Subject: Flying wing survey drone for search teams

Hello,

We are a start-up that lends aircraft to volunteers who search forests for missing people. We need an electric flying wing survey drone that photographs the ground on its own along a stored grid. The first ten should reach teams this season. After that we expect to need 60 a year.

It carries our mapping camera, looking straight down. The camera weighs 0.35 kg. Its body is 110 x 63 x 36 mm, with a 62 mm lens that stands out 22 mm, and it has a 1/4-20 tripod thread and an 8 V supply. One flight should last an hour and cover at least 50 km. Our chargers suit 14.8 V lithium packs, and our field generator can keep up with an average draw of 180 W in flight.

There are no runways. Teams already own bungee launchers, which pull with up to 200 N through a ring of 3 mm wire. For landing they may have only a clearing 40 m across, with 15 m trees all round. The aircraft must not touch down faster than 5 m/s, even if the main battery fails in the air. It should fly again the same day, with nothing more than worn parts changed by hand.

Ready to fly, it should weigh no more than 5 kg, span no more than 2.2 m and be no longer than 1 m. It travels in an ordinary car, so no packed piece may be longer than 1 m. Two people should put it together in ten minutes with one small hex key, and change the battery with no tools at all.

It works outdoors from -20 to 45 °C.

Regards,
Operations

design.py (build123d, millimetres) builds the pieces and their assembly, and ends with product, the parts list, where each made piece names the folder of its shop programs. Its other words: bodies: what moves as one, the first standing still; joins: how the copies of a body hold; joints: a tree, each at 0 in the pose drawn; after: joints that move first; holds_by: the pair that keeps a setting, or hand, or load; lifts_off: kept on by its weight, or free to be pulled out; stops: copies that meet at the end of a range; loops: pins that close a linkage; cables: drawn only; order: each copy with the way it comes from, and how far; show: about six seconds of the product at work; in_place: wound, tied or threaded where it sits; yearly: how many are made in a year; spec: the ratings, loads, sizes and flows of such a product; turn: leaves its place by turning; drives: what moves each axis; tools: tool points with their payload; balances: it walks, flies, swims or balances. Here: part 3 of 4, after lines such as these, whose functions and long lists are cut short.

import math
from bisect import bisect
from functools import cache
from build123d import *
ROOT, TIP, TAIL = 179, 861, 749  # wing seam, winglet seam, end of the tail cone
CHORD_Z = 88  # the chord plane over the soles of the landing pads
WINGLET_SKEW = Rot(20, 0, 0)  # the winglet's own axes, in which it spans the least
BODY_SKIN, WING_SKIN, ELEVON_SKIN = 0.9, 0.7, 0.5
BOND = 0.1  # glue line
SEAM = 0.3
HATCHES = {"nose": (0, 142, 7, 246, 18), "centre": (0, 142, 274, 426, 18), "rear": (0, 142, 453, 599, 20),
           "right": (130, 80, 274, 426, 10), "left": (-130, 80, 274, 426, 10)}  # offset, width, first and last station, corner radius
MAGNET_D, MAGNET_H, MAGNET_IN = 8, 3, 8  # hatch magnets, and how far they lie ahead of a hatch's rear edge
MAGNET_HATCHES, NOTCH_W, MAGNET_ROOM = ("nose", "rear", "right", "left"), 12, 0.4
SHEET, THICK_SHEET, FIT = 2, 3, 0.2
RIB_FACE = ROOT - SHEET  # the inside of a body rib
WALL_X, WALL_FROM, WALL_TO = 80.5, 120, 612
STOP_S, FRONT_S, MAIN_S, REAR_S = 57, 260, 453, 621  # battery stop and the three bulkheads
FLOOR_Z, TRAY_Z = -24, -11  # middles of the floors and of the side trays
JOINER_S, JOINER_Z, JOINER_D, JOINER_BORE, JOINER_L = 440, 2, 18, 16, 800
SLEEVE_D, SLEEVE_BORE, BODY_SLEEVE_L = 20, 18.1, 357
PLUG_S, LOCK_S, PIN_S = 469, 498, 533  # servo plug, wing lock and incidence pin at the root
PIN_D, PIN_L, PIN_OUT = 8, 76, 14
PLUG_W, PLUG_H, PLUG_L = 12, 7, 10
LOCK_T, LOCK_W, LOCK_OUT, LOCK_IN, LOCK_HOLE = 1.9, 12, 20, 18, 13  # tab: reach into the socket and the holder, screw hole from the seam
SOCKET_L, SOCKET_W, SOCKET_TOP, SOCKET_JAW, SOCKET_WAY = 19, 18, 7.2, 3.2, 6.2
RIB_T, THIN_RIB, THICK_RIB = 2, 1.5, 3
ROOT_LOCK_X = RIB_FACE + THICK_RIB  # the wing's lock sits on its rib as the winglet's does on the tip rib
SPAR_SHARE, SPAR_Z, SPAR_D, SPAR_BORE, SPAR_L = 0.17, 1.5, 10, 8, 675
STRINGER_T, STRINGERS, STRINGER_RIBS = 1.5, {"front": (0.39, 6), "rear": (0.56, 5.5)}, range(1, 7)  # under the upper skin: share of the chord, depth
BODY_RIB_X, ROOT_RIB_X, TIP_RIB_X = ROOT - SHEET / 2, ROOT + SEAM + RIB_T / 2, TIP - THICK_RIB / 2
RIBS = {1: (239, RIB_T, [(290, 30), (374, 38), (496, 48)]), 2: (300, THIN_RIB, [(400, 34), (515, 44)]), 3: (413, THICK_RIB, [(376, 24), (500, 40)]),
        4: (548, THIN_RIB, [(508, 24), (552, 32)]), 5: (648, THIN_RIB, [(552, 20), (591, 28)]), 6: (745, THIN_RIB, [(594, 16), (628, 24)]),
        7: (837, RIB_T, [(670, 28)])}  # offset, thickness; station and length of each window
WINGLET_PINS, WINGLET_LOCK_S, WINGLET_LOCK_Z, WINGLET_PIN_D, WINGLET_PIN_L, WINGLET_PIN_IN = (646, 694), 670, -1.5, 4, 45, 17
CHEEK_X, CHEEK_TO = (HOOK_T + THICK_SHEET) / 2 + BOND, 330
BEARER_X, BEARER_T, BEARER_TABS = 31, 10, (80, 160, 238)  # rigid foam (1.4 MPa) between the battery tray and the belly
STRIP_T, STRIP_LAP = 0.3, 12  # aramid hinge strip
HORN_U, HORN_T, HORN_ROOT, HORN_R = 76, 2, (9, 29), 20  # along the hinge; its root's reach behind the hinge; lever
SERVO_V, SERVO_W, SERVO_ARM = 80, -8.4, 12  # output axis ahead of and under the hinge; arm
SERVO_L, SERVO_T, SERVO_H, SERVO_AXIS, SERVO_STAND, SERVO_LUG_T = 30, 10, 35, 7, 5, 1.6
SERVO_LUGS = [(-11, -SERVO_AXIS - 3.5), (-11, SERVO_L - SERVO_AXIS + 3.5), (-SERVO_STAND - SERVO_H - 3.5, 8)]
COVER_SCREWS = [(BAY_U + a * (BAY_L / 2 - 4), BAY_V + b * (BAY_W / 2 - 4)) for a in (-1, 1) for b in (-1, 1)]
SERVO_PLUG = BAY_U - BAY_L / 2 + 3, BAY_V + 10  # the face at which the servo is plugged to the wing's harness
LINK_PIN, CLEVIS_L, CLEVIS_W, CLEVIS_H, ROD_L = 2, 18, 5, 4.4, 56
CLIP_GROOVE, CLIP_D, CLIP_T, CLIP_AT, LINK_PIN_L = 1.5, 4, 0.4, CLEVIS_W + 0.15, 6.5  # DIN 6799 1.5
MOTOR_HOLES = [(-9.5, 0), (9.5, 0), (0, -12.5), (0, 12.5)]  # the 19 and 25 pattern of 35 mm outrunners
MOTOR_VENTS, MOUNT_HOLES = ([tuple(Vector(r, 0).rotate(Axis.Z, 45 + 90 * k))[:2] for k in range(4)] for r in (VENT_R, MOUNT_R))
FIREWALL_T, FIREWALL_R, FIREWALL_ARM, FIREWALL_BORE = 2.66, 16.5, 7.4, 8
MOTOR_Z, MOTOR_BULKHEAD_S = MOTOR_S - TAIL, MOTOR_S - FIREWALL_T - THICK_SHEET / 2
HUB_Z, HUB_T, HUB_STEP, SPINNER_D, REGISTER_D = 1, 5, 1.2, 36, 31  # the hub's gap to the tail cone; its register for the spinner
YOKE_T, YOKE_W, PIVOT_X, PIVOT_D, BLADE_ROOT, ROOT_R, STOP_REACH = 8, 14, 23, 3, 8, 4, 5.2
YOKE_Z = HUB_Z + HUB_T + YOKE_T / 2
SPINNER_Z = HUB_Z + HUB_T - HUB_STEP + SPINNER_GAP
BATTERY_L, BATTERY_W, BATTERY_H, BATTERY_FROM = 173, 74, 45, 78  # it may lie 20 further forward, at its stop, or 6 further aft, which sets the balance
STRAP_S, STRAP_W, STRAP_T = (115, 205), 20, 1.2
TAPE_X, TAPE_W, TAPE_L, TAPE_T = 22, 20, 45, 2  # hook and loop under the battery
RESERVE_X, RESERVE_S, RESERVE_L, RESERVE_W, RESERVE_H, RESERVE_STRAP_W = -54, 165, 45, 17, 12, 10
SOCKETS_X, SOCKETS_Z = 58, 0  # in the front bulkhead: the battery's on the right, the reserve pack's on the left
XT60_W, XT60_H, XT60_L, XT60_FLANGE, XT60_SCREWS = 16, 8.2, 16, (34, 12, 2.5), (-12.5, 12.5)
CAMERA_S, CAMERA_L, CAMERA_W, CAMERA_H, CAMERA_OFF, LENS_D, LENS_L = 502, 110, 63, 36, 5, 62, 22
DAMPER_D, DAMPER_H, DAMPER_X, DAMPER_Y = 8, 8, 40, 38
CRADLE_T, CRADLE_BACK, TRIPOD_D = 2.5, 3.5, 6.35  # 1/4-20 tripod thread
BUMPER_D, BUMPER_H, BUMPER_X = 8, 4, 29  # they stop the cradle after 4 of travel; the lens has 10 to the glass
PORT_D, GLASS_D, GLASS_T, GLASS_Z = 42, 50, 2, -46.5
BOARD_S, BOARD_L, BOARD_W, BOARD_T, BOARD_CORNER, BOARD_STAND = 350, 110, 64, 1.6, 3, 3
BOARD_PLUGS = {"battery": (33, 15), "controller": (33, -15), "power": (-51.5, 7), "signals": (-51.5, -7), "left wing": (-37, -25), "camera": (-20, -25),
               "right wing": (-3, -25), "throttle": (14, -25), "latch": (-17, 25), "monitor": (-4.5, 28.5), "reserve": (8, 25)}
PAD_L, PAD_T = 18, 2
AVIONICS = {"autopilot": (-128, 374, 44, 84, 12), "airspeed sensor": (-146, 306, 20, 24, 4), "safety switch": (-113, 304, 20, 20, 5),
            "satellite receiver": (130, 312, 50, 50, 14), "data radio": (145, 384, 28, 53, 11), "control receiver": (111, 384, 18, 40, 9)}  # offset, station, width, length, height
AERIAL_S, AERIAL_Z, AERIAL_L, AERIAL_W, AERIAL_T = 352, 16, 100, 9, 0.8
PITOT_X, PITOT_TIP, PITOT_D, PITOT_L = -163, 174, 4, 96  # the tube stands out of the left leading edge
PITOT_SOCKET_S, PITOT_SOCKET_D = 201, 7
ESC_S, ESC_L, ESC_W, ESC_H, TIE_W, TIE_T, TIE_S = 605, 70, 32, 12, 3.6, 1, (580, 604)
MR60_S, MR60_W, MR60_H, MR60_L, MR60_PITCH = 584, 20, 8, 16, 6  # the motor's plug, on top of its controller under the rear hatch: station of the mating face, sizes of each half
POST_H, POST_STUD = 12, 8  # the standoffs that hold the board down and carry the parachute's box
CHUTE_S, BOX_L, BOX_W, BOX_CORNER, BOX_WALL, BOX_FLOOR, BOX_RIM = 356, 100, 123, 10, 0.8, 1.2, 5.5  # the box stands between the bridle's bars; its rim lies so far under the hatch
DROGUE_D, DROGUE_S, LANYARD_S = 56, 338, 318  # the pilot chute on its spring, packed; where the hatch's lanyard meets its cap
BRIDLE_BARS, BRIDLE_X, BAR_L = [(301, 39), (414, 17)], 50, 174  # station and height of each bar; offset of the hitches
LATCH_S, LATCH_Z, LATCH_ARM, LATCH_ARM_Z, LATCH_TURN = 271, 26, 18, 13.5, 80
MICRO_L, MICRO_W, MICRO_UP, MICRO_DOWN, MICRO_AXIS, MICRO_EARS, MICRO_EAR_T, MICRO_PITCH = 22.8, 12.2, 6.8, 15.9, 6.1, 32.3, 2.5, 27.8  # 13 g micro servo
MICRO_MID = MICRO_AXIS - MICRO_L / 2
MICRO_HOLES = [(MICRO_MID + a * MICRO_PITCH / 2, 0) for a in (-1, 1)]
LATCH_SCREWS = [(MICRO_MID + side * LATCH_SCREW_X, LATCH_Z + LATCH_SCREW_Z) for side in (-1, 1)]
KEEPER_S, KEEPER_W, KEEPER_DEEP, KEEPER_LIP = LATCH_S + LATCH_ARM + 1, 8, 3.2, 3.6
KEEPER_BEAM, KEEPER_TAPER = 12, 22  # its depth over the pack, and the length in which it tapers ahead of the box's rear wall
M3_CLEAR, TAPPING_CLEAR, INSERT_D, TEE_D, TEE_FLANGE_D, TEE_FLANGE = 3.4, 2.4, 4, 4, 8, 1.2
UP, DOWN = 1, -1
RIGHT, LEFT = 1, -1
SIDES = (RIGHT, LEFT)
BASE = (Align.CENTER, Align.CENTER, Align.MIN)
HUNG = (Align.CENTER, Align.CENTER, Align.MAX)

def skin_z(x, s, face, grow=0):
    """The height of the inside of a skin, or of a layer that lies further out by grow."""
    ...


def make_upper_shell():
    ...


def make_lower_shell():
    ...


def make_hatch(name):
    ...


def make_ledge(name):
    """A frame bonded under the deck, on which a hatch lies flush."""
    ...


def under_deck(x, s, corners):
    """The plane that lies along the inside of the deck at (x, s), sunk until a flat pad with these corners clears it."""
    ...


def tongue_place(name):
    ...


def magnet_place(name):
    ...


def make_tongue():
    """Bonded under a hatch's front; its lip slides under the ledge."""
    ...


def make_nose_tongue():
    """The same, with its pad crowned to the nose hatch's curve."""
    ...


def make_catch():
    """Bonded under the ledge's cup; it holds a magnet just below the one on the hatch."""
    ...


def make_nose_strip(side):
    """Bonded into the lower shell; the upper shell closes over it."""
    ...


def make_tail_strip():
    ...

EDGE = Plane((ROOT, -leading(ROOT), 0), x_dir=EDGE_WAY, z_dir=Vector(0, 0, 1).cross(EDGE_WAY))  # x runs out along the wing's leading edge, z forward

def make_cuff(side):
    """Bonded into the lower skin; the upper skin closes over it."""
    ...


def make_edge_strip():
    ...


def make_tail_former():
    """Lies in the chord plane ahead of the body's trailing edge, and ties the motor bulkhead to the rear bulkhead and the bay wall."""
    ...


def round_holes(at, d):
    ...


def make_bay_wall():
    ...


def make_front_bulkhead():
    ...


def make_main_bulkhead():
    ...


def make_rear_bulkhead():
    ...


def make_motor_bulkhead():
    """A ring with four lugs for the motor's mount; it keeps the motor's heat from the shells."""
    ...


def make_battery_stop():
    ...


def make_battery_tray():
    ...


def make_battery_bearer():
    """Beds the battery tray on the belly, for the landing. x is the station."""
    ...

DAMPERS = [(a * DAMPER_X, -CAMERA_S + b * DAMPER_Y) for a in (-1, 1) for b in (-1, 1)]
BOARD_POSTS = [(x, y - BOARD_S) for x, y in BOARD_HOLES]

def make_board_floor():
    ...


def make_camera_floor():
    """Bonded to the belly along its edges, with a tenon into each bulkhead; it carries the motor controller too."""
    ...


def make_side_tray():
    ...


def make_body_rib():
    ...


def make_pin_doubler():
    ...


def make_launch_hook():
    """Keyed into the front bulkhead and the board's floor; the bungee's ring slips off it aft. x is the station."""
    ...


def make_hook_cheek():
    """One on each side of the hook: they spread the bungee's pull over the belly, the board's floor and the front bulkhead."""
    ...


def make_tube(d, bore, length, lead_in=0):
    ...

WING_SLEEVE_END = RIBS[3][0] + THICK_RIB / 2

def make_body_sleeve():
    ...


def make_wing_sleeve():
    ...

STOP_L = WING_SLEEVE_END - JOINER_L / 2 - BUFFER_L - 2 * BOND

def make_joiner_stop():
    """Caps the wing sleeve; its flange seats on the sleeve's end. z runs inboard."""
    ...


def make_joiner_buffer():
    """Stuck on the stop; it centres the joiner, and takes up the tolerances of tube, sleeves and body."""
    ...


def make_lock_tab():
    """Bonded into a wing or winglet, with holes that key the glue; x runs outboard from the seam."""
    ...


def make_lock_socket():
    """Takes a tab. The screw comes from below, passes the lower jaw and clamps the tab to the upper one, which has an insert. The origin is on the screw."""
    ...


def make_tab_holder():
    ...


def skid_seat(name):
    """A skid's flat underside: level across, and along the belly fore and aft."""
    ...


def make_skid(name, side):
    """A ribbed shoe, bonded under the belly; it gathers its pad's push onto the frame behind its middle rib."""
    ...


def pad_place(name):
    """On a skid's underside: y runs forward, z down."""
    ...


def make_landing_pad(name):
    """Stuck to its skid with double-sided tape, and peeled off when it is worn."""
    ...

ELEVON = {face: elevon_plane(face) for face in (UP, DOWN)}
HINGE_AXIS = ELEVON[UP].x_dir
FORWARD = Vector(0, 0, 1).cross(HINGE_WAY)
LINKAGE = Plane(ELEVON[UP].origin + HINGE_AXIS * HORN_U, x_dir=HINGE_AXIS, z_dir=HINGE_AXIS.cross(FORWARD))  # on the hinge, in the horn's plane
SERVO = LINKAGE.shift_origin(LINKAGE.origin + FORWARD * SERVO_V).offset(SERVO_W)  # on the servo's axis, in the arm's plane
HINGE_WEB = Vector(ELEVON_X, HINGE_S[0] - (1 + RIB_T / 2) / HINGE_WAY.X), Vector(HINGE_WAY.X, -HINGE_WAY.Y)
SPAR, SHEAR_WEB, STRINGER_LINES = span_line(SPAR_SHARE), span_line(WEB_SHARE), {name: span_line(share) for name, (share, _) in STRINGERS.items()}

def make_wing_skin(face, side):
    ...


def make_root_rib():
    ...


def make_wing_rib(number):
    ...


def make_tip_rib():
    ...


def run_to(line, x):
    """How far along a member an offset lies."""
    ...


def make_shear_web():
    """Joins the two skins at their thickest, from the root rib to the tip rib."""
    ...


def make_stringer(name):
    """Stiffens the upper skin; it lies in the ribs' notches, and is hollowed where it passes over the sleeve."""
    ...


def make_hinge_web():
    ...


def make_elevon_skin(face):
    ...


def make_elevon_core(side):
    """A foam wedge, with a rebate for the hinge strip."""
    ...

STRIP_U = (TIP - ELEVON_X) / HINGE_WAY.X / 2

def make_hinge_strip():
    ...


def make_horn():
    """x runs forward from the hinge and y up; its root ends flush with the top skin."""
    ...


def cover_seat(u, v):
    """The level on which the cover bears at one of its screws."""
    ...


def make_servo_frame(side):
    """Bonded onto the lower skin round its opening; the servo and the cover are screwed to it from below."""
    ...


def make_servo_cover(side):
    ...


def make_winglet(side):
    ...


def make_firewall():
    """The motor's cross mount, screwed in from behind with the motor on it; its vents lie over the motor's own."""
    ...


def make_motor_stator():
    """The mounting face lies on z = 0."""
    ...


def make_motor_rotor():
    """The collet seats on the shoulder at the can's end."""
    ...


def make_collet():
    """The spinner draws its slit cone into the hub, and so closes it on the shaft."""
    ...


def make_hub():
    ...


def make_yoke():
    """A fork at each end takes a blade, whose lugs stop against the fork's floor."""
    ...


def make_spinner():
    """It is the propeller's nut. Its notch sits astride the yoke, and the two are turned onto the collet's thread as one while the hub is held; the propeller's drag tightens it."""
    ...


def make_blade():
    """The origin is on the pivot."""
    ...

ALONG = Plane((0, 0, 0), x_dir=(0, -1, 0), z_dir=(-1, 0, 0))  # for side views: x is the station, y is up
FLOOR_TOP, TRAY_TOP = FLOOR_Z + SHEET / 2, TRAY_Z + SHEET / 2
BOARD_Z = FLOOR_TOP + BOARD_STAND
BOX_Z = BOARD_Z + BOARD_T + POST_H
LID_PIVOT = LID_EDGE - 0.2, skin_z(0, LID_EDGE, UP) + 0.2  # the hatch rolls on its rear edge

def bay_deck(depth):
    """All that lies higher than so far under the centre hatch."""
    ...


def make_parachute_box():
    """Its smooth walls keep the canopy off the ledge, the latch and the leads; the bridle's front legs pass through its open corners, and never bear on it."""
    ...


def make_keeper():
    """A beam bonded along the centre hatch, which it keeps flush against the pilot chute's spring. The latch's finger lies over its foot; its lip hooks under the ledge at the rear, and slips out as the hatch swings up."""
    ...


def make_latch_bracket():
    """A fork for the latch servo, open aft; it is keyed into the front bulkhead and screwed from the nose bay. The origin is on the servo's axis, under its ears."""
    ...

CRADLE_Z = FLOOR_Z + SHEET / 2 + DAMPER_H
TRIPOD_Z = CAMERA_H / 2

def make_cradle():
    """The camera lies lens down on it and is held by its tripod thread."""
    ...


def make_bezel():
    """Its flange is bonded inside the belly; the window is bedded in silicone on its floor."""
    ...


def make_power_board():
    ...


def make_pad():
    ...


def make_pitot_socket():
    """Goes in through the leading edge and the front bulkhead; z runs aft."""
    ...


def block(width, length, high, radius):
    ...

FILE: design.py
def make_module(name):
    """A cased unit of the avionics, with the sockets for its leads."""
    _, _, width, length, high = AVIONICS[name]
    with BuildPart() as module:
        add(block(width, length, high, width / 2 - 1 if name == "satellite receiver" else 2.5))
        if name == "autopilot":
            with Locations((0, 0, high)), GridLocations(22, 11, 2, 6):
                Box(13, 4.5, 8, mode=Mode.SUBTRACT)
        elif name == "safety switch":
            with Locations((0, 0, high)):
                Cylinder(4, 5, align=BASE)
        elif name == "airspeed sensor":
            with Locations((0, 0, high)):
                Box(12, 10, 7, align=BASE)
            with Locations(*[Location((x, 8, high + 4), (90, 0, 0)) for x in (-3, 3)]):
                Cylinder(1.2, 6)
    return module.part


def make_aerial():
    with BuildPart() as aerial:
        Box(AERIAL_L, AERIAL_W, AERIAL_T)
    return aerial.part


def make_battery():
    with BuildPart() as pack:
        Box(BATTERY_W, BATTERY_L, BATTERY_H, align=BASE)
        fillet(pack.edges().filter_by(Axis.Y), 3)
    return pack.part


def band(width, high, thickness, breadth):
    """A strap drawn tight round a rectangle that stands on z = 0."""
    with BuildPart() as strap:
        with BuildSketch(Plane.XZ):
            with Locations((0, high / 2)):
                RectangleRounded(width + 2 * thickness, high + 2 * thickness, thickness + 0.2)
                RectangleRounded(width, high, 0.2, mode=Mode.SUBTRACT)
        extrude(amount=breadth / 2, both=True)
    return strap.part


def make_strap():
    return band(BATTERY_W, BATTERY_H + TAPE_T + SHEET, STRAP_T, STRAP_W)


def make_reserve_strap():
    return band(RESERVE_W, RESERVE_H + SHEET, STRAP_T, RESERVE_STRAP_W)


def make_tape():
    with BuildPart() as tape:
        Box(TAPE_W, TAPE_L, TAPE_T, align=BASE)
    return tape.part


def make_reserve_pack():
    with BuildPart() as pack:
        Box(RESERVE_W, RESERVE_L, RESERVE_H, align=BASE)
        fillet(pack.edges().filter_by(Axis.Y), 1.5)
    return pack.part


def make_battery_socket():
    """XT60, for a panel: its flange bears on z = 0 and its mouth looks up."""
    with BuildPart() as socket:
        with BuildSketch():
            RectangleRounded(*XT60_FLANGE[:2], 3)
            round_holes([(u, 0) for u in XT60_SCREWS], M3_CLEAR)
        extrude(amount=XT60_FLANGE[2])
        Box(XT60_W, XT60_H, XT60_L - XT60_FLANGE[2], align=HUNG)
        with Locations((0, 0, XT60_FLANGE[2])):
            Box(XT60_W - 2, XT60_H - 2, XT60_L / 2, align=HUNG, mode=Mode.SUBTRACT)
    return socket.part


def make_battery_plug():
    """XT60: its shoulder bears on z = 0."""
    with BuildPart() as plug:
        Box(XT60_W, XT60_H, XT60_L / 2, align=BASE)
        Box(XT60_W - 2, XT60_H - 2 + 0.04, XT60_L / 2 - 0.5, align=HUNG)  # a light grip
    return plug.part


def make_motor_socket():
    """MR60: y runs forward from the mating face."""
    with BuildPart() as socket:
        Box(MR60_W, MR60_L, MR60_H, align=(Align.CENTER, Align.MAX, Align.CENTER))
        Box(MR60_W - 2, MR60_L, MR60_H - 2, mode=Mode.SUBTRACT)
    return socket.part


def make_motor_plug():
    """MR60: its shoulder bears on y = 0."""
    with BuildPart() as plug:
        Box(MR60_W, MR60_L, MR60_H, align=(Align.CENTER, Align.MIN, Align.CENTER))
        Box(MR60_W - 2, MR60_L / 2 - 0.5, MR60_H - 2 + 0.04, align=(Align.CENTER, Align.MAX, Align.CENTER))  # a light grip
    return plug.part


def make_tie():
    with BuildPart() as tie:
        add(band(ESC_W, ESC_H + SHEET, TIE_T, TIE_W))
        with Locations((ESC_W / 2 + TIE_T + 2, 0, SHEET + 6)):
            Box(4.4, TIE_W + 2.4, 5)
    return tie.part


def make_motor_controller():
    with BuildPart() as controller:
        Box(ESC_W, ESC_L, ESC_H, align=BASE)
        fillet(controller.edges().filter_by(Axis.Y), 1.5)
        with Locations((0, 0, ESC_H)), GridLocations(4, 1, 6, 1):
            Box(2, ESC_L - 14, 5, mode=Mode.SUBTRACT)  # fins
    return controller.part


def make_parachute():
    """As packed in its box. The pilot chute's spring presses on the keeper: it throws the freed hatch open, and then draws the canopy out."""
    gap, floor = BOX_WALL + 0.4, BOX_Z + BOX_FLOOR
    with BuildPart() as hollow:  # over the pilot chute's cap, and along the keeper
        with BuildSketch(Plane.XY.offset(floor)):
            with Locations((0, -DROGUE_S)):
                Circle(DROGUE_D / 2)
            with Locations((0, -CHUTE_S)):
                Rectangle(KEEPER_W + 1, BOX_L)
        extrude(amount=66)
        add(bay_deck(KEEPER_BEAM + 0.03), mode=Mode.INTERSECT)
    with BuildPart() as pack:
        with BuildSketch(Plane.XY.offset(floor)):
            with Locations((0, -CHUTE_S)):
                RectangleRounded(BOX_W - 2 * gap, BOX_L - 2 * gap, BOX_CORNER)
        extrude(amount=66)
        fillet(pack.edges().group_by(Axis.Z)[0], 4)
        add(bay_deck(BOX_RIM), mode=Mode.SUBTRACT)
        add(hollow.part, mode=Mode.SUBTRACT)
        with Locations(*[(x, y, floor) for x, y in BOARD_POSTS]):
            Cylinder(3.5, 4, mode=Mode.SUBTRACT)  # it gives way over the screws
    return pack.part


def make_camera():
    with BuildPart() as camera:
        with Locations((CAMERA_OFF, 0, 0)):
            Box(CAMERA_L, CAMERA_W, CAMERA_H, align=BASE)
        fillet(camera.edges().filter_by(Axis.Z), 6)
        Cylinder(LENS_D / 2, LENS_L, align=HUNG)
        chamfer(camera.edges().group_by(Axis.Z)[0], 3)
        with Locations((0, 0, -LENS_L)):
            Cylinder(12, 3, mode=Mode.SUBTRACT)
        with Locations((-6, 0, CAMERA_H)):
            Box(72, 48, 1, mode=Mode.SUBTRACT)  # screen
        with Locations(Location((0, -CAMERA_W / 2, TRIPOD_Z), (90, 0, 0))):
            Hole(TRIPOD_D / 2, 6)
    return camera.part


def make_window():
    with BuildPart() as window:
        Cylinder(GLASS_D / 2, GLASS_T, align=BASE)
    return window.part


def make_damper():
    with BuildPart() as damper:
        Cylinder(DAMPER_D / 2, DAMPER_H, align=BASE)
        Cylinder(1.5, 4, align=HUNG)
        with Locations((0, 0, DAMPER_H)):
            Hole(1.5, 4)
    return damper.part


def make_bumper():
    with BuildPart() as bumper:
        Cylinder(BUMPER_D / 2, BUMPER_H, align=BASE)
        fillet(bumper.edges().group_by(Axis.Z)[-1], 1)
    return bumper.part


def make_pitot():
    """z runs aft from the tip."""
    with BuildPart() as pitot:
        Cylinder(PITOT_D / 2, PITOT_L, align=BASE)
        fillet(pitot.edges().group_by(Axis.Z)[0], 1.2)
        Hole(0.6)
    return pitot.part


def make_servo_case():
    """x is the output's axis, y runs forward; the lugs lie flat."""
    with BuildPart() as case:
        with Locations((-SERVO_STAND, -SERVO_AXIS, 0)):
            Box(SERVO_H, SERVO_L, SERVO_T, align=(Align.MAX, Align.MIN, Align.CENTER))
        fillet(case.edges().filter_by(Axis.X), 1)
        with BuildSketch():
            for (u, v), way in zip(SERVO_LUGS, (90, 90, 0)):
                with Locations((u, v)):
                    SlotOverall(9, 6, rotation=way)
            round_holes(SERVO_LUGS, 2.3)
        extrude(amount=SERVO_LUG_T / 2, both=True)
        with Locations((-SERVO_STAND, 0, 0)):
            Cylinder(2.53, 8, rotation=(0, 90, 0), mode=Mode.SUBTRACT)
    return case.part


def make_servo_arm():
    with BuildPart() as arm:
        with BuildSketch(Plane.YZ):
            Circle(4)
            with Locations((0, -SERVO_ARM / 2)):
                SlotCenterToCenter(SERVO_ARM, 4.6, rotation=90)
            round_holes([(0, -SERVO_ARM)], LINK_PIN + 0.04)
        extrude(amount=HORN_T / 2, both=True)
        with BuildSketch(Plane.YZ):
            Circle(2.5)
        extrude(amount=-SERVO_STAND - 3.95)
    return arm.part


def make_clevis():
    """The pin lies on x; the rod goes in along +y."""
    with BuildPart() as clevis:
        with BuildSketch(Plane.YZ):
            with Locations((4.5, 0)):
                SlotCenterToCenter(9, CLEVIS_H)
            Circle(LINK_PIN / 2 + 0.02, mode=Mode.SUBTRACT)
        extrude(amount=CLEVIS_W / 2, both=True)
        with Locations(Location((0, CLEVIS_L, 0), (-90, 0, 0))):
            Cylinder(2, CLEVIS_L - 9, align=HUNG)
            Hole(1, 8.5)
        Box(HORN_T + 0.2, 16, 2 * CLEVIS_H, mode=Mode.SUBTRACT)
    return clevis.part


def make_latch_servo():
    with BuildPart() as case:
        with Locations((MICRO_MID, 0, MICRO_UP)):
            Box(MICRO_L, MICRO_W, MICRO_UP + MICRO_DOWN, align=HUNG)
        with BuildSketch():
            with Locations((MICRO_MID, 0)):
                RectangleRounded(MICRO_EARS, MICRO_W, 1)
            round_holes(MICRO_HOLES, 2.3)
        extrude(amount=MICRO_EAR_T)
        with Locations((0, 0, MICRO_UP)):
            Cylinder(5.8, 4, align=BASE)
            Cylinder(2.43, 4, align=BASE, mode=Mode.SUBTRACT)
    return case.part


def make_latch_finger():
    """A double arm: its forward end is turned by hand from the nose bay, to free the hatch without power."""
    with BuildPart() as finger:
        with Locations((0, 0, MICRO_UP + 0.05)):
            Cylinder(2.4, LATCH_ARM_Z - MICRO_UP, align=BASE)
        with BuildSketch(Plane.XY.offset(LATCH_ARM_Z)):
            Circle(3.6)
            SlotOverall(2 * LATCH_ARM, 5, rotation=90)
        extrude(amount=2)
    return finger.part


def make_wing_socket():
    """x runs outboard from the mating face."""
    with BuildPart() as socket:
        Box(PLUG_L, PLUG_W, PLUG_H, align=(Align.MAX, Align.CENTER, Align.CENTER))
        with Locations(*[(0, y, 0) for y in (-4, -1, 4)]):
            Cylinder(0.75, 11, rotation=(0, 90, 0), mode=Mode.SUBTRACT)
    return socket.part


def make_wing_plug():
    with BuildPart() as plug:
        Box(PLUG_L, PLUG_W, PLUG_H, align=(Align.MIN, Align.CENTER, Align.CENTER))
        with Locations(*[(0, y, 0) for y in (-4, -1, 4)]):
            Cylinder(0.75, 10, rotation=(0, 90, 0))
    return plug.part


def make_screw(d, length, head_d, head_h, key, domed=False):
    """A socket or recess screw: the head bears on z = 0, the shank points down."""
    with BuildPart() as screw:
        Cylinder(head_d / 2, head_h, align=BASE)
        if domed:
            fillet(screw.edges().group_by(Axis.Z)[-1], min(head_h - 0.3, head_d / 2 - key * 0.65))
        Cylinder(d / 2, length, align=HUNG)
        chamfer(screw.edges().group_by(Axis.Z)[0], 0.12 * d)
        with BuildSketch(Plane.XY.offset(head_h)):
            RegularPolygon(key / 2, 6, major_radius=False)
        extrude(amount=-0.55 * head_h, mode=Mode.SUBTRACT)
    return screw.part


def make_button_screw(length):
    return make_screw(3, length, 5.7, 1.65, 2, domed=True)


def make_tapping_screw(length):
    with BuildPart() as screw:
        Cylinder(2.1, 1.8, align=BASE)
        fillet(screw.edges().group_by(Axis.Z)[-1], 0.8)
        Cylinder(1.1, length, align=HUNG)
        chamfer(screw.edges().group_by(Axis.Z)[0], 0.85)
        with Locations((0, 0, 1.8)), PolarLocations(0, 2, 0, 180):
            Box(2, 0.5, 2, mode=Mode.SUBTRACT)
    return screw.part


def make_post():
    """It bears on z = 0; the stud points down."""
    with BuildPart() as post:
        with BuildSketch():
            RegularPolygon(2.75, 6, major_radius=False)
        extrude(amount=POST_H)
        Cylinder(1.5, POST_STUD, align=HUNG)
        with Locations((0, 0, POST_H)):
            Hole(1.5, 7)
    return post.part


def make_nut(d, flats, high, collar=0):
    """A lock nut has a collar for its nylon ring."""
    with BuildPart() as nut:
        with BuildSketch():
            RegularPolygon(flats / 2, 6, major_radius=False)
        extrude(amount=high)
        if collar:
            Cylinder(0.47 * flats, high + collar, align=BASE)
            fillet(nut.edges().group_by(Axis.Z)[-1], 0.07 * flats)
        Hole(d / 2)
    return nut.part


def make_clevis_pin():
    """A plain ground shank, with a groove for its ring; the head bears on z = 0."""
    with BuildPart() as pin:
        Cylinder(1.75, 0.8, align=BASE)
        Cylinder(LINK_PIN / 2, LINK_PIN_L, align=HUNG)
        chamfer(pin.edges().group_by(Axis.Z)[0], 0.2)
        with BuildSketch(Plane.XY.offset(0.02 - CLIP_AT)):
            Circle(LINK_PIN)
            Circle(CLIP_GROOVE / 2, mode=Mode.SUBTRACT)
        extrude(amount=-CLIP_T - 0.04, mode=Mode.SUBTRACT)
    return pin.part


def make_pin_clip():
    """Its mouth looks along +x."""
    with BuildPart() as clip:
        with BuildSketch():
            Circle(CLIP_D / 2)
            Circle(CLIP_GROOVE / 2, mode=Mode.SUBTRACT)
            Polygon((0, -0.64), (0.5, -0.64), (CLIP_D / 2, -0.9), (CLIP_D / 2, 0.9), (0.5, 0.64), (0, 0.64), align=None, mode=Mode.SUBTRACT)
        extrude(amount=CLIP_T)
    return clip.part


def make_ring(d, bore, high, align=BASE):
    with BuildPart() as ring:
        Cylinder(d / 2, high, align=align)
        if bore:
            Hole(bore / 2)
    return ring.part


def make_magnet():
    with BuildPart() as magnet:
        Cylinder(MAGNET_D / 2, MAGNET_H, align=BASE)
        chamfer(magnet.edges().filter_by(GeomType.CIRCLE), 0.15)
    return magnet.part


def make_tee_nut():
    """The flange bears on z = 0 from below."""
    with BuildPart() as nut:
        Cylinder(TEE_FLANGE_D / 2, TEE_FLANGE, align=HUNG)
        Cylinder(TEE_D / 2, SHEET - BOND, align=BASE)
        Hole(1.5)
    return nut.part


# ---------------------------------------------------------------- places
AIR = Pos(0, 0, CHORD_Z)
DRIVE = Plane((0, -TAIL, 0), x_dir=(1, 0, 0), z_dir=(0, -1, 0))
HORN_PIN, ARM_PIN = LINKAGE.from_local_coords((0, 0, -HORN_R)), SERVO.from_local_coords((0, 0, -SERVO_ARM))
LINK_L = (ARM_PIN - HORN_PIN).length
LINK = Plane(HORN_PIN, x_dir=HINGE_AXIS, z_dir=HINGE_AXIS.cross(ARM_PIN - HORN_PIN))
SPAR_START = SPAR[0] + SPAR[1] * (run_to(SPAR, (RIBS[1][0] + RIBS[7][0]) / 2) - SPAR_L / 2)
PADS = [(name, x, s + shift) for name, (x, s, *_) in AVIONICS.items() for shift in ((-28, 28) if name == "autopilot" else (0,))]
MR60_Z = FLOOR_TOP + ESC_H + PAD_T + MR60_H / 2
FLIP = Rot(180, 0, 0)


def mirrored(v, side):
    return Vector(side * v.X, v.Y, v.Z)


def on(plane, side=RIGHT, flip="z"):
    """A place on the right half, or its mirror image; flip names the piece's own axis that turns round there."""
    x_dir, z_dir = (mirrored(way, side) * (side if flip == name else 1) for name, way in (("x", plane.x_dir), ("z", plane.z_dir)))
    return AIR * Location(Plane(mirrored(plane.origin, side), x_dir=x_dir, z_dir=z_dir))


def at(x, s, z, side=RIGHT):
    return on(Plane((x, -s, z)), side, "y")


def along(x, side=RIGHT):
    return on(ALONG.offset(-x), side)


def across(s):
    return on(Plane.XZ.offset(s))


def slanted(start, way, side):
    return on(Plane((start.X, -start.Y, 0), x_dir=(way.X, -way.Y, 0), z_dir=(-way.Y, -way.X, 0)), side)


def under_servo(u, v, w, side):
    return on(Plane(SERVO.from_local_coords((u, v, w)), x_dir=SERVO.x_dir, z_dir=-SERVO.z_dir), side, "y")


def on_link(y, side):
    return on(LINK.shift_origin(LINK.from_local_coords((0, y, 0))), side)


def in_servo_bay(u, side):
    return on(SERVO.shift_origin(SERVO.from_local_coords((u, SERVO_PLUG[1], 0))), side, "y")


def on_drive(z, turn=0):
    return on(DRIVE.offset(z)) * Rot(0, 0, turn)


if __name__ == "__main__":
    tongue, catch, magnet, wall, tray, body_rib, doubler = make_tongue(), make_catch(), make_magnet(), make_bay_wall(), make_side_tray(), make_body_rib(), make_pin_doubler()
    socket, insert, tab, holder, tee_nut = make_lock_socket(), make_ring(INSERT_D, 3, 4, HUNG), make_lock_tab(), make_tab_holder(), make_tee_nut()
    lock_screw, short_screw, mount_screw, post = make_button_screw(8), make_button_screw(6), make_screw(3, 8, 5.5, 3, 2.5), make_post()
    tapping_screw, long_tapping_screw, cheek, bearer = make_tapping_screw(6.5), make_tapping_screw(9.5), make_hook_cheek(), make_battery_bearer()
    root_rib, tip_rib, spar, web, ribs = make_root_rib(), make_tip_rib(), make_tube(SPAR_D, SPAR_BORE, SPAR_L, 0.5), make_hinge_web(), {number: make_wing_rib(number) for number in RIBS}
    shear_web, stringers, edge_strip = make_shear_web(), {name: make_stringer(name) for name in STRINGERS}, make_edge_strip()
    sleeve, stop, pin, winglet_pin = make_wing_sleeve(), make_joiner_stop(), make_tube(PIN_D, 0, PIN_L, 1), make_tube(WINGLET_PIN_D, 0, WINGLET_PIN_L, 0.5)
    top_skin, bottom_skin, hinge_strip, horn = make_elevon_skin(UP), make_elevon_skin(DOWN), make_hinge_strip(), make_horn()
    servo, servo_arm, clevis, rod, link_pin, clip = make_servo_case(), make_servo_arm(), make_clevis(), make_ring(2, 0, ROD_L, HUNG), make_clevis_pin(), make_pin_clip()
    jam_nut, wing_socket, wing_plug = make_nut(2, 4, 1.6), make_wing_socket(), make_wing_plug()
    former, tail_strip, bar = make_tail_former(), make_tail_strip(), make_tube(PIN_D, 0, BAR_L, 0.4)
    blade, blade_bolt, blade_nut = make_blade(), make_screw(PIVOT_D, YOKE_W + 5, 5.5, 2, 2.5), make_nut(3, 5.5, 2.4, 1.6)
    damper, spacer, pad, strap, tie, tape = make_damper(), make_ring(6, 3.2, BOARD_STAND), make_pad(), make_strap(), make_tie(), make_tape()
    main_pad, nose_pad, bumper, buffer = make_landing_pad("main"), make_landing_pad("nose"), make_bumper(), make_joiner_buffer()
    sleeve_ends = [on(ALONG.shift_origin((0, -JOINER_S, JOINER_Z)).offset(-WING_SLEEVE_END), side, "y") for side in SIDES]
    locks = [(ROOT_LOCK_X, LOCK_S, 0, side) for side in SIDES] + [(TIP, WINGLET_LOCK_S, WINGLET_LOCK_Z, side) for side in SIDES]
    pivots = [on_drive(YOKE_Z, turn) * Pos(PIVOT_X, 0, 0) for turn in (0, 180)]
    link_pins = [on_link(y, side) * Rot(0, 90, 0) * Pos(0, 0, CLEVIS_W / 2) for side in SIDES for y in (0, LINK_L)]
    panel = across(FRONT_S) * Pos(SOCKETS_X, SOCKETS_Z, -SHEET / 2) * FLIP  # on the front bulkhead, looking forward
    reserve = at(-SOCKETS_X, FRONT_S - SHEET / 2 - 2, SOCKETS_Z) * Rot(0, 0, 90)
    tee_nuts = [*(at(x, -y, FLOOR_Z - SHEET / 2) for x, y in DAMPERS + BOARD_POSTS), *(panel * Pos(u, 0, -SHEET) for u in XT60_SCREWS),
                *(on_drive(MOTOR_Z - FIREWALL_T - THICK_SHEET) * Pos(x, y) for x, y in MOUNT_HOLES)]

    def module(name):
        return at(*AVIONICS[name][:2], TRAY_TOP + PAD_T) * make_module(name)

    assembly = Compound(children=[
        AIR * make_lower_shell(),  # Lower shell-1
        AIR * make_upper_shell(),  # Upper shell-1
        AIR * make_hatch("nose"),  # Nose hatch-1
        AIR * make_hatch("centre"),  # Centre hatch-1
        AIR * make_hatch("right"),  # Right hatch-1
        AIR * make_hatch("left"),  # Left hatch-1
        AIR * make_hatch("rear"),  # Rear hatch-1
        AIR * make_ledge("nose"),  # Nose ledge-1
        AIR * make_ledge("centre"),  # Centre ledge-1
        AIR * make_ledge("right"),  # Right ledge-1
        AIR * make_ledge("left"),  # Left ledge-1
        AIR * make_ledge("rear"),  # Rear ledge-1
        on(tongue_place("nose")) * make_nose_tongue(),  # Nose tongue-1
        *[on(tongue_place(name)) * tongue for name in MAGNET_HATCHES[1:]],  # Tongue
        *[on(magnet_place(name)) * catch for name in MAGNET_HATCHES],  # Catch
        *[on(magnet_place(name).offset(-drop)) * magnet for drop in (MAGNET_H + BOND / 4, 2 * MAGNET_H + BOND) for name in MAGNET_HATCHES],  # Magnet
        AIR * make_nose_strip(RIGHT),  # Right nose strip-1
        AIR * make_nose_strip(LEFT),  # Left nose strip-1
        *[on(Plane.XY, side) * tail_strip for side in SIDES],  # Tail strip
        *[on(Plane.XY, side) * former for side in SIDES],  # Tail former
        on(skid_seat("main"), RIGHT, "x") * make_skid("main", RIGHT),  # Right skid-1
        on(skid_seat("main"), LEFT, "x") * make_skid("main", LEFT),  # Left skid-1
        on(skid_seat("nose"), RIGHT, "x") * make_skid("nose", RIGHT),  # Right nose skid-1
        on(skid_seat("nose"), LEFT, "x") * make_skid("nose", LEFT),  # Left nose skid-1
        *[on(pad_place("main"), side, "x") * main_pad for side in SIDES],  # Main landing pad
        *[on(pad_place("nose"), side, "x") * nose_pad for side in SIDES],  # Nose landing pad
        along(0) * make_launch_hook(),  # Launch hook-1
        *[along(CHEEK_X, side) * cheek for side in SIDES],  # Hook cheek
        *[along(WALL_X, side) * wall for side in SIDES],  # Bay wall
        *[along(BODY_RIB_X, side) * body_rib for side in SIDES],  # Body rib
        across(STOP_S) * make_battery_stop(),  # Battery stop-1
        across(FRONT_S) * make_front_bulkhead(),  # Front bulkhead-1
        across(MAIN_S) * make_main_bulkhead(),  # Main bulkhead-1
        across(REAR_S) * make_rear_bulkhead(),  # Rear bulkhead-1
        across(MOTOR_BULKHEAD_S) * make_motor_bulkhead(),  # Motor bulkhead-1
        at(0, 0, FLOOR_Z) * make_battery_tray(),  # Battery tray-1
        *[along(BEARER_X, side) * bearer for side in SIDES],  # Battery bearer
        at(0, 0, FLOOR_Z) * make_board_floor(),  # Board floor-1
        at(0, 0, FLOOR_Z) * make_camera_floor(),  # Camera floor-1
        *[on(Plane.XY.offset(TRAY_Z), side) * tray for side in SIDES],  # Side tray
        *[along(x, side) * Pos(s, z) * doubler for x, s, z in [(RIB_FACE - THICK_SHEET / 2 - BOND, PIN_S, 0), *((WALL_X + (SHEET + THICK_SHEET) / 2 + BOND, *bar_at) for bar_at in BRIDLE_BARS)] for side in SIDES],  # Pin doubler
        at(-BODY_SLEEVE_L / 2, JOINER_S, JOINER_Z) * make_body_sleeve(),  # Body sleeve-1
        at(-JOINER_L / 2, JOINER_S, JOINER_Z) * make_tube(JOINER_D, JOINER_BORE, JOINER_L, 0.5),  # Joiner-1
        *[at(x - LOCK_HOLE, s, z, side) * socket for x, s, z, side in locks],  # Lock socket
        *[at(x - LOCK_HOLE, s, z + SOCKET_TOP, side) * insert for x, s, z, side in locks],  # Insert
        *[at(x, s, z, side) * tab for x, s, z, side in locks],  # Lock tab
        *[at(x - LOCK_HOLE, s, z - LOCK_T / 2, side) * FLIP * lock_screw for x, s, z, side in locks],  # Lock screw
        *[at(ROOT, PLUG_S, 0, side) * wing_socket for side in SIDES],  # Wing socket
        # wings
        AIR * make_wing_skin(UP, RIGHT),  # Right upper wing skin-1
        AIR * make_wing_skin(DOWN, RIGHT),  # Right lower wing skin-1
        AIR * make_wing_skin(UP, LEFT),  # Left upper wing skin-1
        AIR * make_wing_skin(DOWN, LEFT),  # Left lower wing skin-1
        *[along(ROOT_RIB_X, side) * root_rib for side in SIDES],  # Root rib
        *[along(RIBS[1][0], side) * ribs[1] for side in SIDES],  # Rib A
        *[along(RIBS[2][0], side) * ribs[2] for side in SIDES],  # Rib B
        *[along(RIBS[3][0], side) * ribs[3] for side in SIDES],  # Rib C
        *[along(RIBS[4][0], side) * ribs[4] for side in SIDES],  # Rib D
        *[along(RIBS[5][0], side) * ribs[5] for side in SIDES],  # Rib E
        *[along(RIBS[6][0], side) * ribs[6] for side in SIDES],  # Rib F
        *[along(RIBS[7][0], side) * ribs[7] for side in SIDES],  # Rib G
        *[along(TIP_RIB_X, side) * tip_rib for side in SIDES],  # Tip rib
        *[slanted(SPAR_START, SPAR[1], side) * Pos(0, SPAR_Z) * spar for side in SIDES],  # Spar
        *[slanted(*SHEAR_WEB, side) * shear_web for side in SIDES],  # Shear web
        *[slanted(*STRINGER_LINES["front"], side) * stringers["front"] for side in SIDES],  # Front stringer
        *[slanted(*STRINGER_LINES["rear"], side) * stringers["rear"] for side in SIDES],  # Rear stringer
        *[slanted(*HINGE_WEB, side) * web for side in SIDES],  # Hinge web
        on(EDGE, RIGHT, "x") * make_cuff(RIGHT),  # Right cuff-1
        on(EDGE, LEFT, "x") * make_cuff(LEFT),  # Left cuff-1
        *[on(Plane.XY, side) * edge_strip for side in SIDES],  # Edge strip
        *[at(ROOT + SEAM, JOINER_S, JOINER_Z, side) * sleeve for side in SIDES],  # Wing sleeve
        *[place * stop for place in sleeve_ends],  # Joiner stop
        *[place * Pos(0, 0, STOP_L + BOND / 2) * buffer for place in sleeve_ends],  # Joiner buffer
        *[at(ROOT - PIN_OUT, PIN_S, 0, side) * pin for side in SIDES],  # Incidence pin
        *[at(ROOT + SEAM + RIB_T + BOND, LOCK_S, 0, side) * holder for side in SIDES],  # Tab holder
        *[at(ROOT + SEAM, PLUG_S, 0, side) * wing_plug for side in SIDES],  # Wing plug
        AIR * WINGLET_SKEW * make_winglet(RIGHT),  # Right winglet-1
        AIR * WINGLET_SKEW * make_winglet(LEFT),  # Left winglet-1
        *[at(TIP + SEAM + WINGLET_PIN_IN - WINGLET_PIN_L, s, WINGLET_LOCK_Z, side) * winglet_pin for side in SIDES for s in WINGLET_PINS],  # Winglet pin
        # elevons and their drives
        *[on(ELEVON[UP].offset(ELEVON_SKIN / 2), side) * top_skin for side in SIDES],  # Elevon top skin
        *[on(ELEVON[DOWN].offset(-ELEVON_SKIN / 2), side) * bottom_skin for side in SIDES],  # Elevon bottom skin
        on(ELEVON[UP], RIGHT, "x") * make_elevon_core(RIGHT),  # Right elevon core-1
        on(ELEVON[UP], LEFT, "x") * make_elevon_core(LEFT),  # Left elevon core-1
        *[on(ELEVON[UP].offset(-STRIP_T / 2 - BOND / 2), side) * Pos(STRIP_U, 0) * hinge_strip for side in SIDES],  # Hinge strip
        *[on(Plane(LINKAGE.origin, x_dir=FORWARD, z_dir=HINGE_AXIS), side) * horn for side in SIDES],  # Horn
        on(SERVO, RIGHT, "x") * make_servo_frame(RIGHT),  # Right servo frame-1
        on(SERVO, LEFT, "x") * make_servo_frame(LEFT),  # Left servo frame-1
        on(SERVO, RIGHT, "x") * make_servo_cover(RIGHT),  # Right servo cover-1
        on(SERVO, LEFT, "x") * make_servo_cover(LEFT),  # Left servo cover-1
        *[on(SERVO, side) * servo for side in SIDES],  # Elevon servo
        *[on(SERVO, side, "y") * servo_arm for side in SIDES],  # Servo arm
        *[in_servo_bay(SERVO_PLUG[0], side) * wing_socket for side in SIDES],  # Servo socket
        *[in_servo_bay(SERVO_PLUG[0], side) * wing_plug for side in SIDES],  # Servo plug
        *[under_servo(u, v, -SERVO_LUG_T / 2, side) * tapping_screw for side in SIDES for u, v in SERVO_LUGS],  # Servo screw

        *[under_servo(u, v, cover_seat(u, v) - 1.6, side) * tapping_screw for side in SIDES for u, v in COVER_SCREWS],  # Cover screw
        *[on_link(y, side) * Rot(0, 0, turn) * clevis for side in SIDES for y, turn in ((0, 0), (LINK_L, 180))],  # Clevis
        *[place * link_pin for place in link_pins],  # Clevis pin
        *[place * Pos(0, 0, -CLIP_AT - CLIP_T) * Rot(0, 0, 90) * clip for place in link_pins],  # Pin clip
        *[on_link((LINK_L + ROD_L) / 2, side) * Rot(-90, 0, 0) * rod for side in SIDES],  # Pushrod
        *[on_link(y, side) * Rot(tilt, 0, 0) * jam_nut for side in SIDES for y, tilt in ((CLEVIS_L, -90), (LINK_L - CLEVIS_L, 90))],  # Jam nut
        # propeller drive
        on_drive(MOTOR_Z) * make_firewall(),  # Firewall-1
        on_drive(MOTOR_Z) * make_motor_stator(),  # Motor stator-1
        on_drive(MOTOR_Z) * make_motor_rotor(),  # Motor rotor-1
        *[on_drive(MOTOR_Z - FIREWALL_T) * Pos(x, y) * FLIP * lock_screw for x, y in MOTOR_HOLES],  # Motor screw
        *[on_drive(MOTOR_Z) * Pos(x, y) * mount_screw for x, y in MOUNT_HOLES],  # Mount screw
        on_drive(HUB_Z) * make_collet(),  # Collet-1
        on_drive(HUB_Z) * make_hub(),  # Hub-1
        on_drive(YOKE_Z) * make_yoke(),  # Yoke-1
        on_drive(SPINNER_Z) * make_spinner(),  # Spinner-1
        *[pivot * blade for pivot in pivots],  # Propeller blade
        *[pivot * Rot(-90, 0, 0) * Pos(0, 0, YOKE_W / 2) * blade_bolt for pivot in pivots],  # Blade bolt
        *[pivot * Rot(90, 0, 0) * Pos(0, 0, YOKE_W / 2) * blade_nut for pivot in pivots],  # Blade nut
        at(0, ESC_S, FLOOR_TOP) * make_motor_controller(),  # Motor controller-1
        *[at(0, s, FLOOR_TOP - SHEET) * tie for s in TIE_S],  # Cable tie
        at(0, MR60_S, MR60_Z) * make_motor_socket(),  # Motor socket-1
        at(0, MR60_S, MR60_Z) * make_motor_plug(),  # Motor plug-1
        # parachute
        AIR * make_parachute_box(),  # Parachute box-1
        *[at(x, -y, BOX_Z + BOX_FLOOR) * short_screw for x, y in BOARD_POSTS],  # Box screw
        AIR * make_parachute(),  # Parachute-1
        *[at(-BAR_L / 2, s, z) * bar for s, z in BRIDLE_BARS],  # Bridle bar
        AIR * make_keeper(),  # Keeper-1
        at(0, LATCH_S, LATCH_Z) * make_latch_bracket(),  # Latch bracket-1
        at(0, LATCH_S, LATCH_Z) * make_latch_servo(),  # Latch servo-1
        at(0, LATCH_S, LATCH_Z) * make_latch_finger(),  # Latch finger-1
        *[at(x, LATCH_S, LATCH_Z + MICRO_EAR_T) * long_tapping_screw for x, _ in MICRO_HOLES],  # Latch servo screw
        *[across(FRONT_S) * Pos(x, z, -SHEET / 2) * FLIP * long_tapping_screw for x, z in LATCH_SCREWS],  # Latch bracket screw
        # battery, camera and avionics
        *[place * tee_nut for place in tee_nuts],  # Tee nut
        *[at(TAPE_X, s, FLOOR_TOP, side) * tape for side in SIDES for s in STRAP_S],  # Battery tape
        at(0, BATTERY_FROM + BATTERY_L / 2, FLOOR_TOP + TAPE_T) * make_battery(),  # Battery-1
        *[at(0, s, FLOOR_TOP - SHEET) * strap for s in STRAP_S],  # Battery strap
        panel * make_battery_socket(),  # Battery socket-1
        *[panel * Pos(u, 0, XT60_FLANGE[2]) * short_screw for u in XT60_SCREWS],  # Socket screw
        panel * Pos(0, 0, XT60_FLANGE[2]) * make_battery_plug(),  # Battery plug-1
        at(RESERVE_X, RESERVE_S, FLOOR_TOP) * make_reserve_pack(),  # Reserve pack-1
        at(RESERVE_X, RESERVE_S, FLOOR_TOP - SHEET) * make_reserve_strap(),  # Reserve strap-1
        reserve * wing_socket,  # Reserve socket-1
        reserve * wing_plug,  # Reserve plug-1
        *[at(x, -y, FLOOR_TOP) * damper for x, y in DAMPERS],  # Damper
        *[at(math.copysign(BUMPER_X, x), -y, FLOOR_TOP) * bumper for x, y in DAMPERS],  # Bumper
        at(0, CAMERA_S, CRADLE_Z) * make_cradle(),  # Camera cradle-1
        *[at(x, -y, CRADLE_Z + CRADLE_T) * short_screw for x, y in DAMPERS],  # Cradle screw
        at(0, CAMERA_S, CRADLE_Z + CRADLE_T) * make_camera(),  # Camera-1
        at(0, CAMERA_S + CAMERA_W / 2 + CRADLE_BACK, CRADLE_Z + CRADLE_T + TRIPOD_Z) * Rot(90, 0, 0) * make_screw(TRIPOD_D, 8, 12, 3, 4),  # Tripod screw-1
        AIR * make_bezel(),  # Window bezel-1
        at(0, CAMERA_S, GLASS_Z) * make_window(),  # Camera window-1
        at(0, BOARD_S, BOARD_Z) * make_power_board(),  # Power board-1
        *[at(x, -y, FLOOR_TOP) * spacer for x, y in BOARD_POSTS],  # Spacer
        *[at(x, -y, BOARD_Z + BOARD_T) * post for x, y in BOARD_POSTS],  # Post
        *[at(x, s, TRAY_TOP) * pad for _, x, s in PADS],  # Damping pad
        at(0, MR60_S + MR60_L / 2, FLOOR_TOP + ESC_H) * pad,  # Damping pad-8
        module("autopilot"),  # Autopilot-1
        module("airspeed sensor"),  # Airspeed sensor-1
        module("safety switch"),  # Safety switch-1
        module("satellite receiver"),  # Satellite receiver-1
        module("data radio"),  # Data radio-1
        module("control receiver"),  # Control receiver-1
        along(RIB_FACE - AERIAL_T / 2) * Pos(AERIAL_S, AERIAL_Z) * make_aerial(),  # Aerial-1
        across(PITOT_SOCKET_S) * Pos(PITOT_X, 0) * make_pitot_socket(),  # Pitot socket-1
        across(PITOT_TIP) * Pos(PITOT_X, 0) * make_pitot(),  # Pitot tube-1
    ])


# ---------------------------------------------------------------- product
X, Y, Z = Vector(1, 0, 0), Vector(0, 1, 0), Vector(0, 0, 1)
WINGS = [(RIGHT, "Right", 1), (LEFT, "Left", 2)]  # side, name, number of its copies
RIB_NAMES = ["Root rib", *(f"Rib {letter}" for letter in "ABCDEFG"), "Tip rib"]
AVIONICS_COPIES = [f"{name.capitalize()}-1" for name in AVIONICS]


def world(point, side=RIGHT):
    return list(mirrored(Vector(point), side) + Z * CHORD_Z)


def copies(name, first, last=None):
    """Copies 1 to first, or first to last."""
    return [f"{name}-{k}" for k in (range(first, last + 1) if last else range(1, first + 1))]


def made(material, finish, *names, **more):
    return {name: {"folder": name.lower().replace(" ", "_"), "material": material, "finish": finish, **more} for name in names}


def bought(name, material, finish, grams, **more):
    return {"bought": name, "material": material, "finish": finish, "grams": grams, **more}


def thread(male, d, pitch, start, end):
    return {"male": male, "d": d, "pitch": pitch, "from": list(start), "to": list(end)}


def joined(how, these, those):
    """Each of these to each of those."""
    return [[a, b, how] for a in these for b in those]


def paired(how, these, those):
    return [[a, b, how] for a, b in zip(these, those)]


def put(names, way=None, travel=150):
    return {"put": names if isinstance(names, list) else [names], **({"from": list(way), "travel": travel} if way is not None else {})}


def led(name, *moves):
    return {"put": [name], "path": [list(move) for move in moves]}


def group(name, steps, way=None, travel=150):
    return [{"group": name, "steps": steps}, *([put("@" + name, way, travel)] if way is not None else [])]


def cable(d, finish, *points, side=RIGHT):
    """Through (offset, station, height) points."""
    line = [Vector(world((x, -s, z), side)) for x, s, z in points]
    ways = [(line[min(k + 1, len(line) - 1)] - p).normalized() if k == 0 else (p - line[k - 1]).normalized() if k == len(line) - 1
            else ((p - line[k - 1]).normalized() + (line[k + 1] - p).normalized()).normalized() for k, p in enumerate(line)]
    return {"d": d, "finish": finish, "through": [["airframe", list(p), list(way)] for p, way in zip(line, ways)]}


def servo_lead(*points, side=RIGHT):
    """Three cores side by side: minus, plus and signal."""
    return [cable(1.1, f"{colour} plastic", *(Vector(point) + Vector(0.7, 0.7, 0.7) * k for point in points), side=side) for k, colour in zip((-1, 0, 1), ("brown", "red", "orange"))]


def plug(name, shift=0):
    """The first two points of a lead that leaves the power board over its nearest edge."""
    (x, y), heavy = BOARD_PLUGS[name], name in ("battery", "controller")
    z = BOARD_Z + BOARD_T + (XT60_H / 2 if heavy else 2.4)
    if name in ("power", "signals"):
        return [(x, BOARD_S - y, z), (x - 12, BOARD_S - y, z)]
    return [(x + shift, BOARD_S - y, z), (x + shift, BOARD_S - math.copysign(BOARD_W / 2 + (12 if heavy else 7), y), z)]


def bridle_leg(station, level, side):
    """Hitched round its bar and stowed in the pack: a front leg goes straight in, a rear one slack over the box's rim, from which the pull lifts it."""
    way, r = math.copysign(1, CHUTE_S - station), PIN_D / 2 + 1.6
    rim = CHUTE_S - way * BOX_L / 2
    top = skin_z(BRIDLE_X, rim, UP) - BOX_RIM
    hitch = [(station + way * r * math.cos(a), level - r * math.sin(a)) for a in map(math.radians, range(-60, 211, 45) if way < 0 else range(0, 271, 45))]
    stowed = [(rim - way * 5, top - 6), (rim - way * 2.5, top + 1.2), (rim + way, top + 2.4), (rim + way * 12, top + 0.5)] if way < 0 else [(rim + 12, level + r + 2)]
    return cable(3, "yellow fabric", *((BRIDLE_X, s, z) for s, z in hitch + stowed), side=side)


def in_bay(*points):
    """(offset, station, height) of points on the level of the right servo's axis."""
    return [(p.X, -p.Y, p.Z) for p in (SERVO.from_local_coords((u, v, 0)) for u, v in points)]


def wing_joins(name, n):
    skins, ribs = [f"{name} upper wing skin-1", f"{name} lower wing skin-1"], [f"{rib}-{n}" for rib in RIB_NAMES]
    core, pins = f"{name} elevon core-1", copies("Winglet pin", 2 * n - 1, 2 * n)
    return [*joined("glue", skins, [*ribs, f"Shear web-{n}", f"{name} cuff-1", f"Edge strip-{n}"]), [*skins, "glue"], *joined("glue", [f"Shear web-{n}"], ribs[:-1]), *joined("glue", [f"Spar-{n}"], ribs[1:-1]),
            *joined("glue", [skins[0]], [f"Front stringer-{n}", f"Rear stringer-{n}", f"Hinge strip-{n}"]), *joined("glue", [f"Hinge web-{n}"], [skins[1], f"Hinge strip-{n}"]),
            *joined("glue", [f"Wing sleeve-{n}"], [*ribs[:4], f"Joiner stop-{n}"]), [f"Joiner buffer-{n}", f"Joiner stop-{n}", "glue"], *joined("glue", [f"Incidence pin-{n}"], ribs[:2]),
            *joined("glue", [ribs[0]], [f"Tab holder-{n}", f"Wing plug-{n}"]), [f"Lock tab-{n}", f"Tab holder-{n}", "glue"],
            [f"Lock socket-{n + 2}", ribs[-1], "glue"], *joined("glue", [f"{name} winglet-1"], [*pins, f"Lock tab-{n + 2}"]),
            *joined("glue", [f"{name} servo frame-1"], [skins[1], f"Servo socket-{n}"]), [f"Servo plug-{n}", f"Servo socket-{n}", "press"],
            *joined("glue", [core, f"Horn-{n}"], [f"Elevon top skin-{n}", f"Elevon bottom skin-{n}"]), [core, f"Horn-{n}", "glue"], [f"Hinge strip-{n}", f"Elevon top skin-{n}", "glue"],
            *paired("snap", copies("Pin clip", 2 * n - 1, 2 * n), copies("Clevis pin", 2 * n - 1, 2 * n))]


def wing_joints(side, name):
    """Positive is trailing edge down."""
    # Servo and pushrod list no range: the linkage keeps them within about 35 degrees each way
    name, axis = name.lower(), list(mirrored(HINGE_AXIS, side) * side)
    return [{"name": f"{name} elevon", "type": "hinge", "on": "airframe", "moves": f"{name} elevon", "at": world(LINKAGE.origin, side), "axis": axis, "range": [-20, 20], "flexes": f"Hinge strip-{1 if side == RIGHT else 2}"},
            {"name": f"{name} servo", "type": "hinge", "on": "airframe", "moves": f"{name} servo arm", "at": world(SERVO.origin, side), "axis": axis},
            {"name": f"{name} pushrod", "type": "hinge", "on": f"{name} servo arm", "moves": f"{name} pushrod", "at": world(ARM_PIN, side), "axis": axis}]


def wing_steps(side, name, n):
    out, hinge, down, up = X * side, mirrored(HINGE_AXIS, side), mirrored(-SERVO.z_dir, side), mirrored(ELEVON[UP].z_dir, side)
    link = mirrored(LINK.y_dir, side)
    frame = [put(f"Shear web-{n}"), put([f"{rib}-{n}" for rib in RIB_NAMES[1:-1]], -Z, 60), put(f"Spar-{n}", Vector(-side * SPAR[1].X, SPAR[1].Y), SPAR_L + 10),
             put([f"Front stringer-{n}", f"Rear stringer-{n}"], Z, 20), put(f"Root rib-{n}", -out, 10), *group(f"{name} tip rib", [put(f"Tip rib-{n}"), put(f"@socket {n + 2}", -out, 10)], out, 30),
             *group(f"{name} sleeve", [put(f"Wing sleeve-{n}"), *group(f"{name} stop", [put(f"Joiner stop-{n}"), put(f"Joiner buffer-{n}", -out, 10)], out, 20)], -out, 260), put(f"Incidence pin-{n}", -out, 90),
             put(f"Tab holder-{n}", Z, 40), put([f"Lock tab-{n}", f"Wing plug-{n}"], -out, 30)]
    elevon = [put(f"{name} elevon core-1"), put(f"Hinge strip-{n}", up, 10), put(f"Elevon top skin-{n}", up, 10), put(f"Elevon bottom skin-{n}", -Z, 20)]
    winglet = [put(f"{name} winglet-1"), put([*copies("Winglet pin", 2 * n - 1, 2 * n), f"Lock tab-{n + 2}"], -out, 30)]
    return [*group(f"{name} wing", [
        put(f"{name} lower wing skin-1"), put([f"{name} cuff-1", f"Edge strip-{n}"], Z, 30),
        *group(f"{name} servo frame", [put(f"{name} servo frame-1"), put(f"Servo socket-{n}", -hinge, 15)], -down, 40), *group(f"{name} wing frame", frame, Z, 70), put(f"Hinge web-{n}", Z, 40),
        *group(f"{name} elevon", elevon, Z, 60), put(f"{name} upper wing skin-1", Z, 60), put(f"Horn-{n}", down, 30),
        put([f"Elevon servo-{n}", f"Servo arm-{n}"], down, 40), put(copies("Servo screw", 3 * n - 2, 3 * n), down, 30), led(f"Servo plug-{n}", hinge * 6, down * 30),
        *group(f"{name} pushrod", [put(f"Pushrod-{n}"), *[put(f"{piece}-{2 * n - k}", link * (1 - 2 * k), 20) for piece in ("Jam nut", "Clevis") for k in (0, 1)]], down, 30),
        *[led(pin, hinge * 8, down * 30) for pin in copies("Clevis pin", 2 * n - 1, 2 * n)], put(copies("Pin clip", 2 * n - 1, 2 * n), -link * side, 6),
        put(f"{name} servo cover-1", down, 30), put(copies("Cover screw", 4 * n - 3, 4 * n), down, 30),
    ], out, 240), put(f"Lock screw-{n}", -Z, 40), *group(f"{name} winglet", winglet, out, 50), put(f"Lock screw-{n + 2}", -Z, 30)]


def hatch_steps(name, n):
    """The tongue goes under the ledge first, then the rear drops onto its magnet."""
    place, title = tongue_place(name), f"{name.capitalize()} hatch"
    steps = [put(f"{title}-1"), put(TONGUES[n - 1], -place.z_dir, 20), put(f"Magnet-{n}", -magnet_place(name).z_dir, 20)]
    x, _, first, _, _ = HATCHES[name]
    front = under_deck(x, first + 1.5, [(0, 0, 0)])
    return [*group(title, steps), {**led("@" + title, -front.y_dir * 6, Z * 60), "turn": {"at": world(front.origin), "axis": [1, 0, 0], "angle": -2.2 if name == "rear" else -1.5}}]


MOTOR = "brushless outrunner motor 3542, 800 KV, 14.8 V, 700 W, shaft 5 in two shielded ball bearings"
WING_SERVO = "digital wing servo 30 x 10 x 35, metal gears 300:1, ball bearings, potentiometer, 6 V, 0.7 N m, 0.12 s"
LATCH_SERVO = "hobby servo micro 13 g, metal gears, potentiometer, 0.18 N m, with aluminium double arm"
SHELLS, WALLS, BODY_RIBS = ["Lower shell-1", "Upper shell-1"], copies("Bay wall", 2), copies("Body rib", 2)
BULKHEADS, LEDGES = ["Front bulkhead-1", "Main bulkhead-1"], [f"{name.capitalize()} ledge-1" for name in (*MAGNET_HATCHES, "centre")]
SKID_COPIES, LANDING_PADS = ["Right skid-1", "Left skid-1", "Right nose skid-1", "Left nose skid-1"], copies("Main landing pad", 2) + copies("Nose landing pad", 2)
TONGUES = ["Nose tongue-1", *copies("Tongue", 3)]
STRIPS, FORMERS = ["Right nose strip-1", "Left nose strip-1", *copies("Tail strip", 2)], copies("Tail former", 2)
HARNESS = [(ROOT + SEAM + PLUG_L, PLUG_S, 0), (205, PLUG_S + 3, 0), (RIBS[1][0], 488, 0), (RIBS[2][0], 503, -1), (RIBS[3][0], 492, -3),
           *in_bay((SERVO_PLUG[0] - PLUG_L - 10, SERVO_PLUG[1]), (SERVO_PLUG[0] - PLUG_L, SERVO_PLUG[1]))]
SERVO_LEAD = in_bay((SERVO_PLUG[0] + PLUG_L, SERVO_PLUG[1]), (-46, SERVO_PLUG[1] + 2), (-SERVO_STAND - SERVO_H, SERVO_PLUG[1]))
SOCKET_LEAD = [(68, 412, -8), (WALL_X, 414, -6), (96, 424, -6), (108, 431, -11), (116, 442, -12), (122, MAIN_S + 2, -11), (140, 467, -5), (156, PLUG_S, 0), (ROOT - PLUG_L, PLUG_S, 0)]
CONTROLLER_PHASE = [(ESC_S + ESC_L / 2, -17), (650, -17), (657.5, -14), (660.5, -6.5), (657.5, 1), (650, 4), (634, 0), (616, MR60_Z), (MR60_S + MR60_L, MR60_Z)]
MOTOR_PHASE = [(MR60_S - MR60_L, MR60_Z), (562, MR60_Z), (554.5, -2), (551.5, 5.5), (554.5, 13), (562, 16), (600, 15), (640, 13), (662, 12), (675, 7), (683, -4), (691, -16), (699, -19.3), (704, -19.3), (709, -17)]
POLES = [(1, "red rubber"), (-1, "black rubber")]
LID_AT = world((0, -LID_PIVOT[0], LID_PIVOT[1]))

product = {
    "name": "Flying wing survey drone",
    "yearly": 60,
    "balances": True,
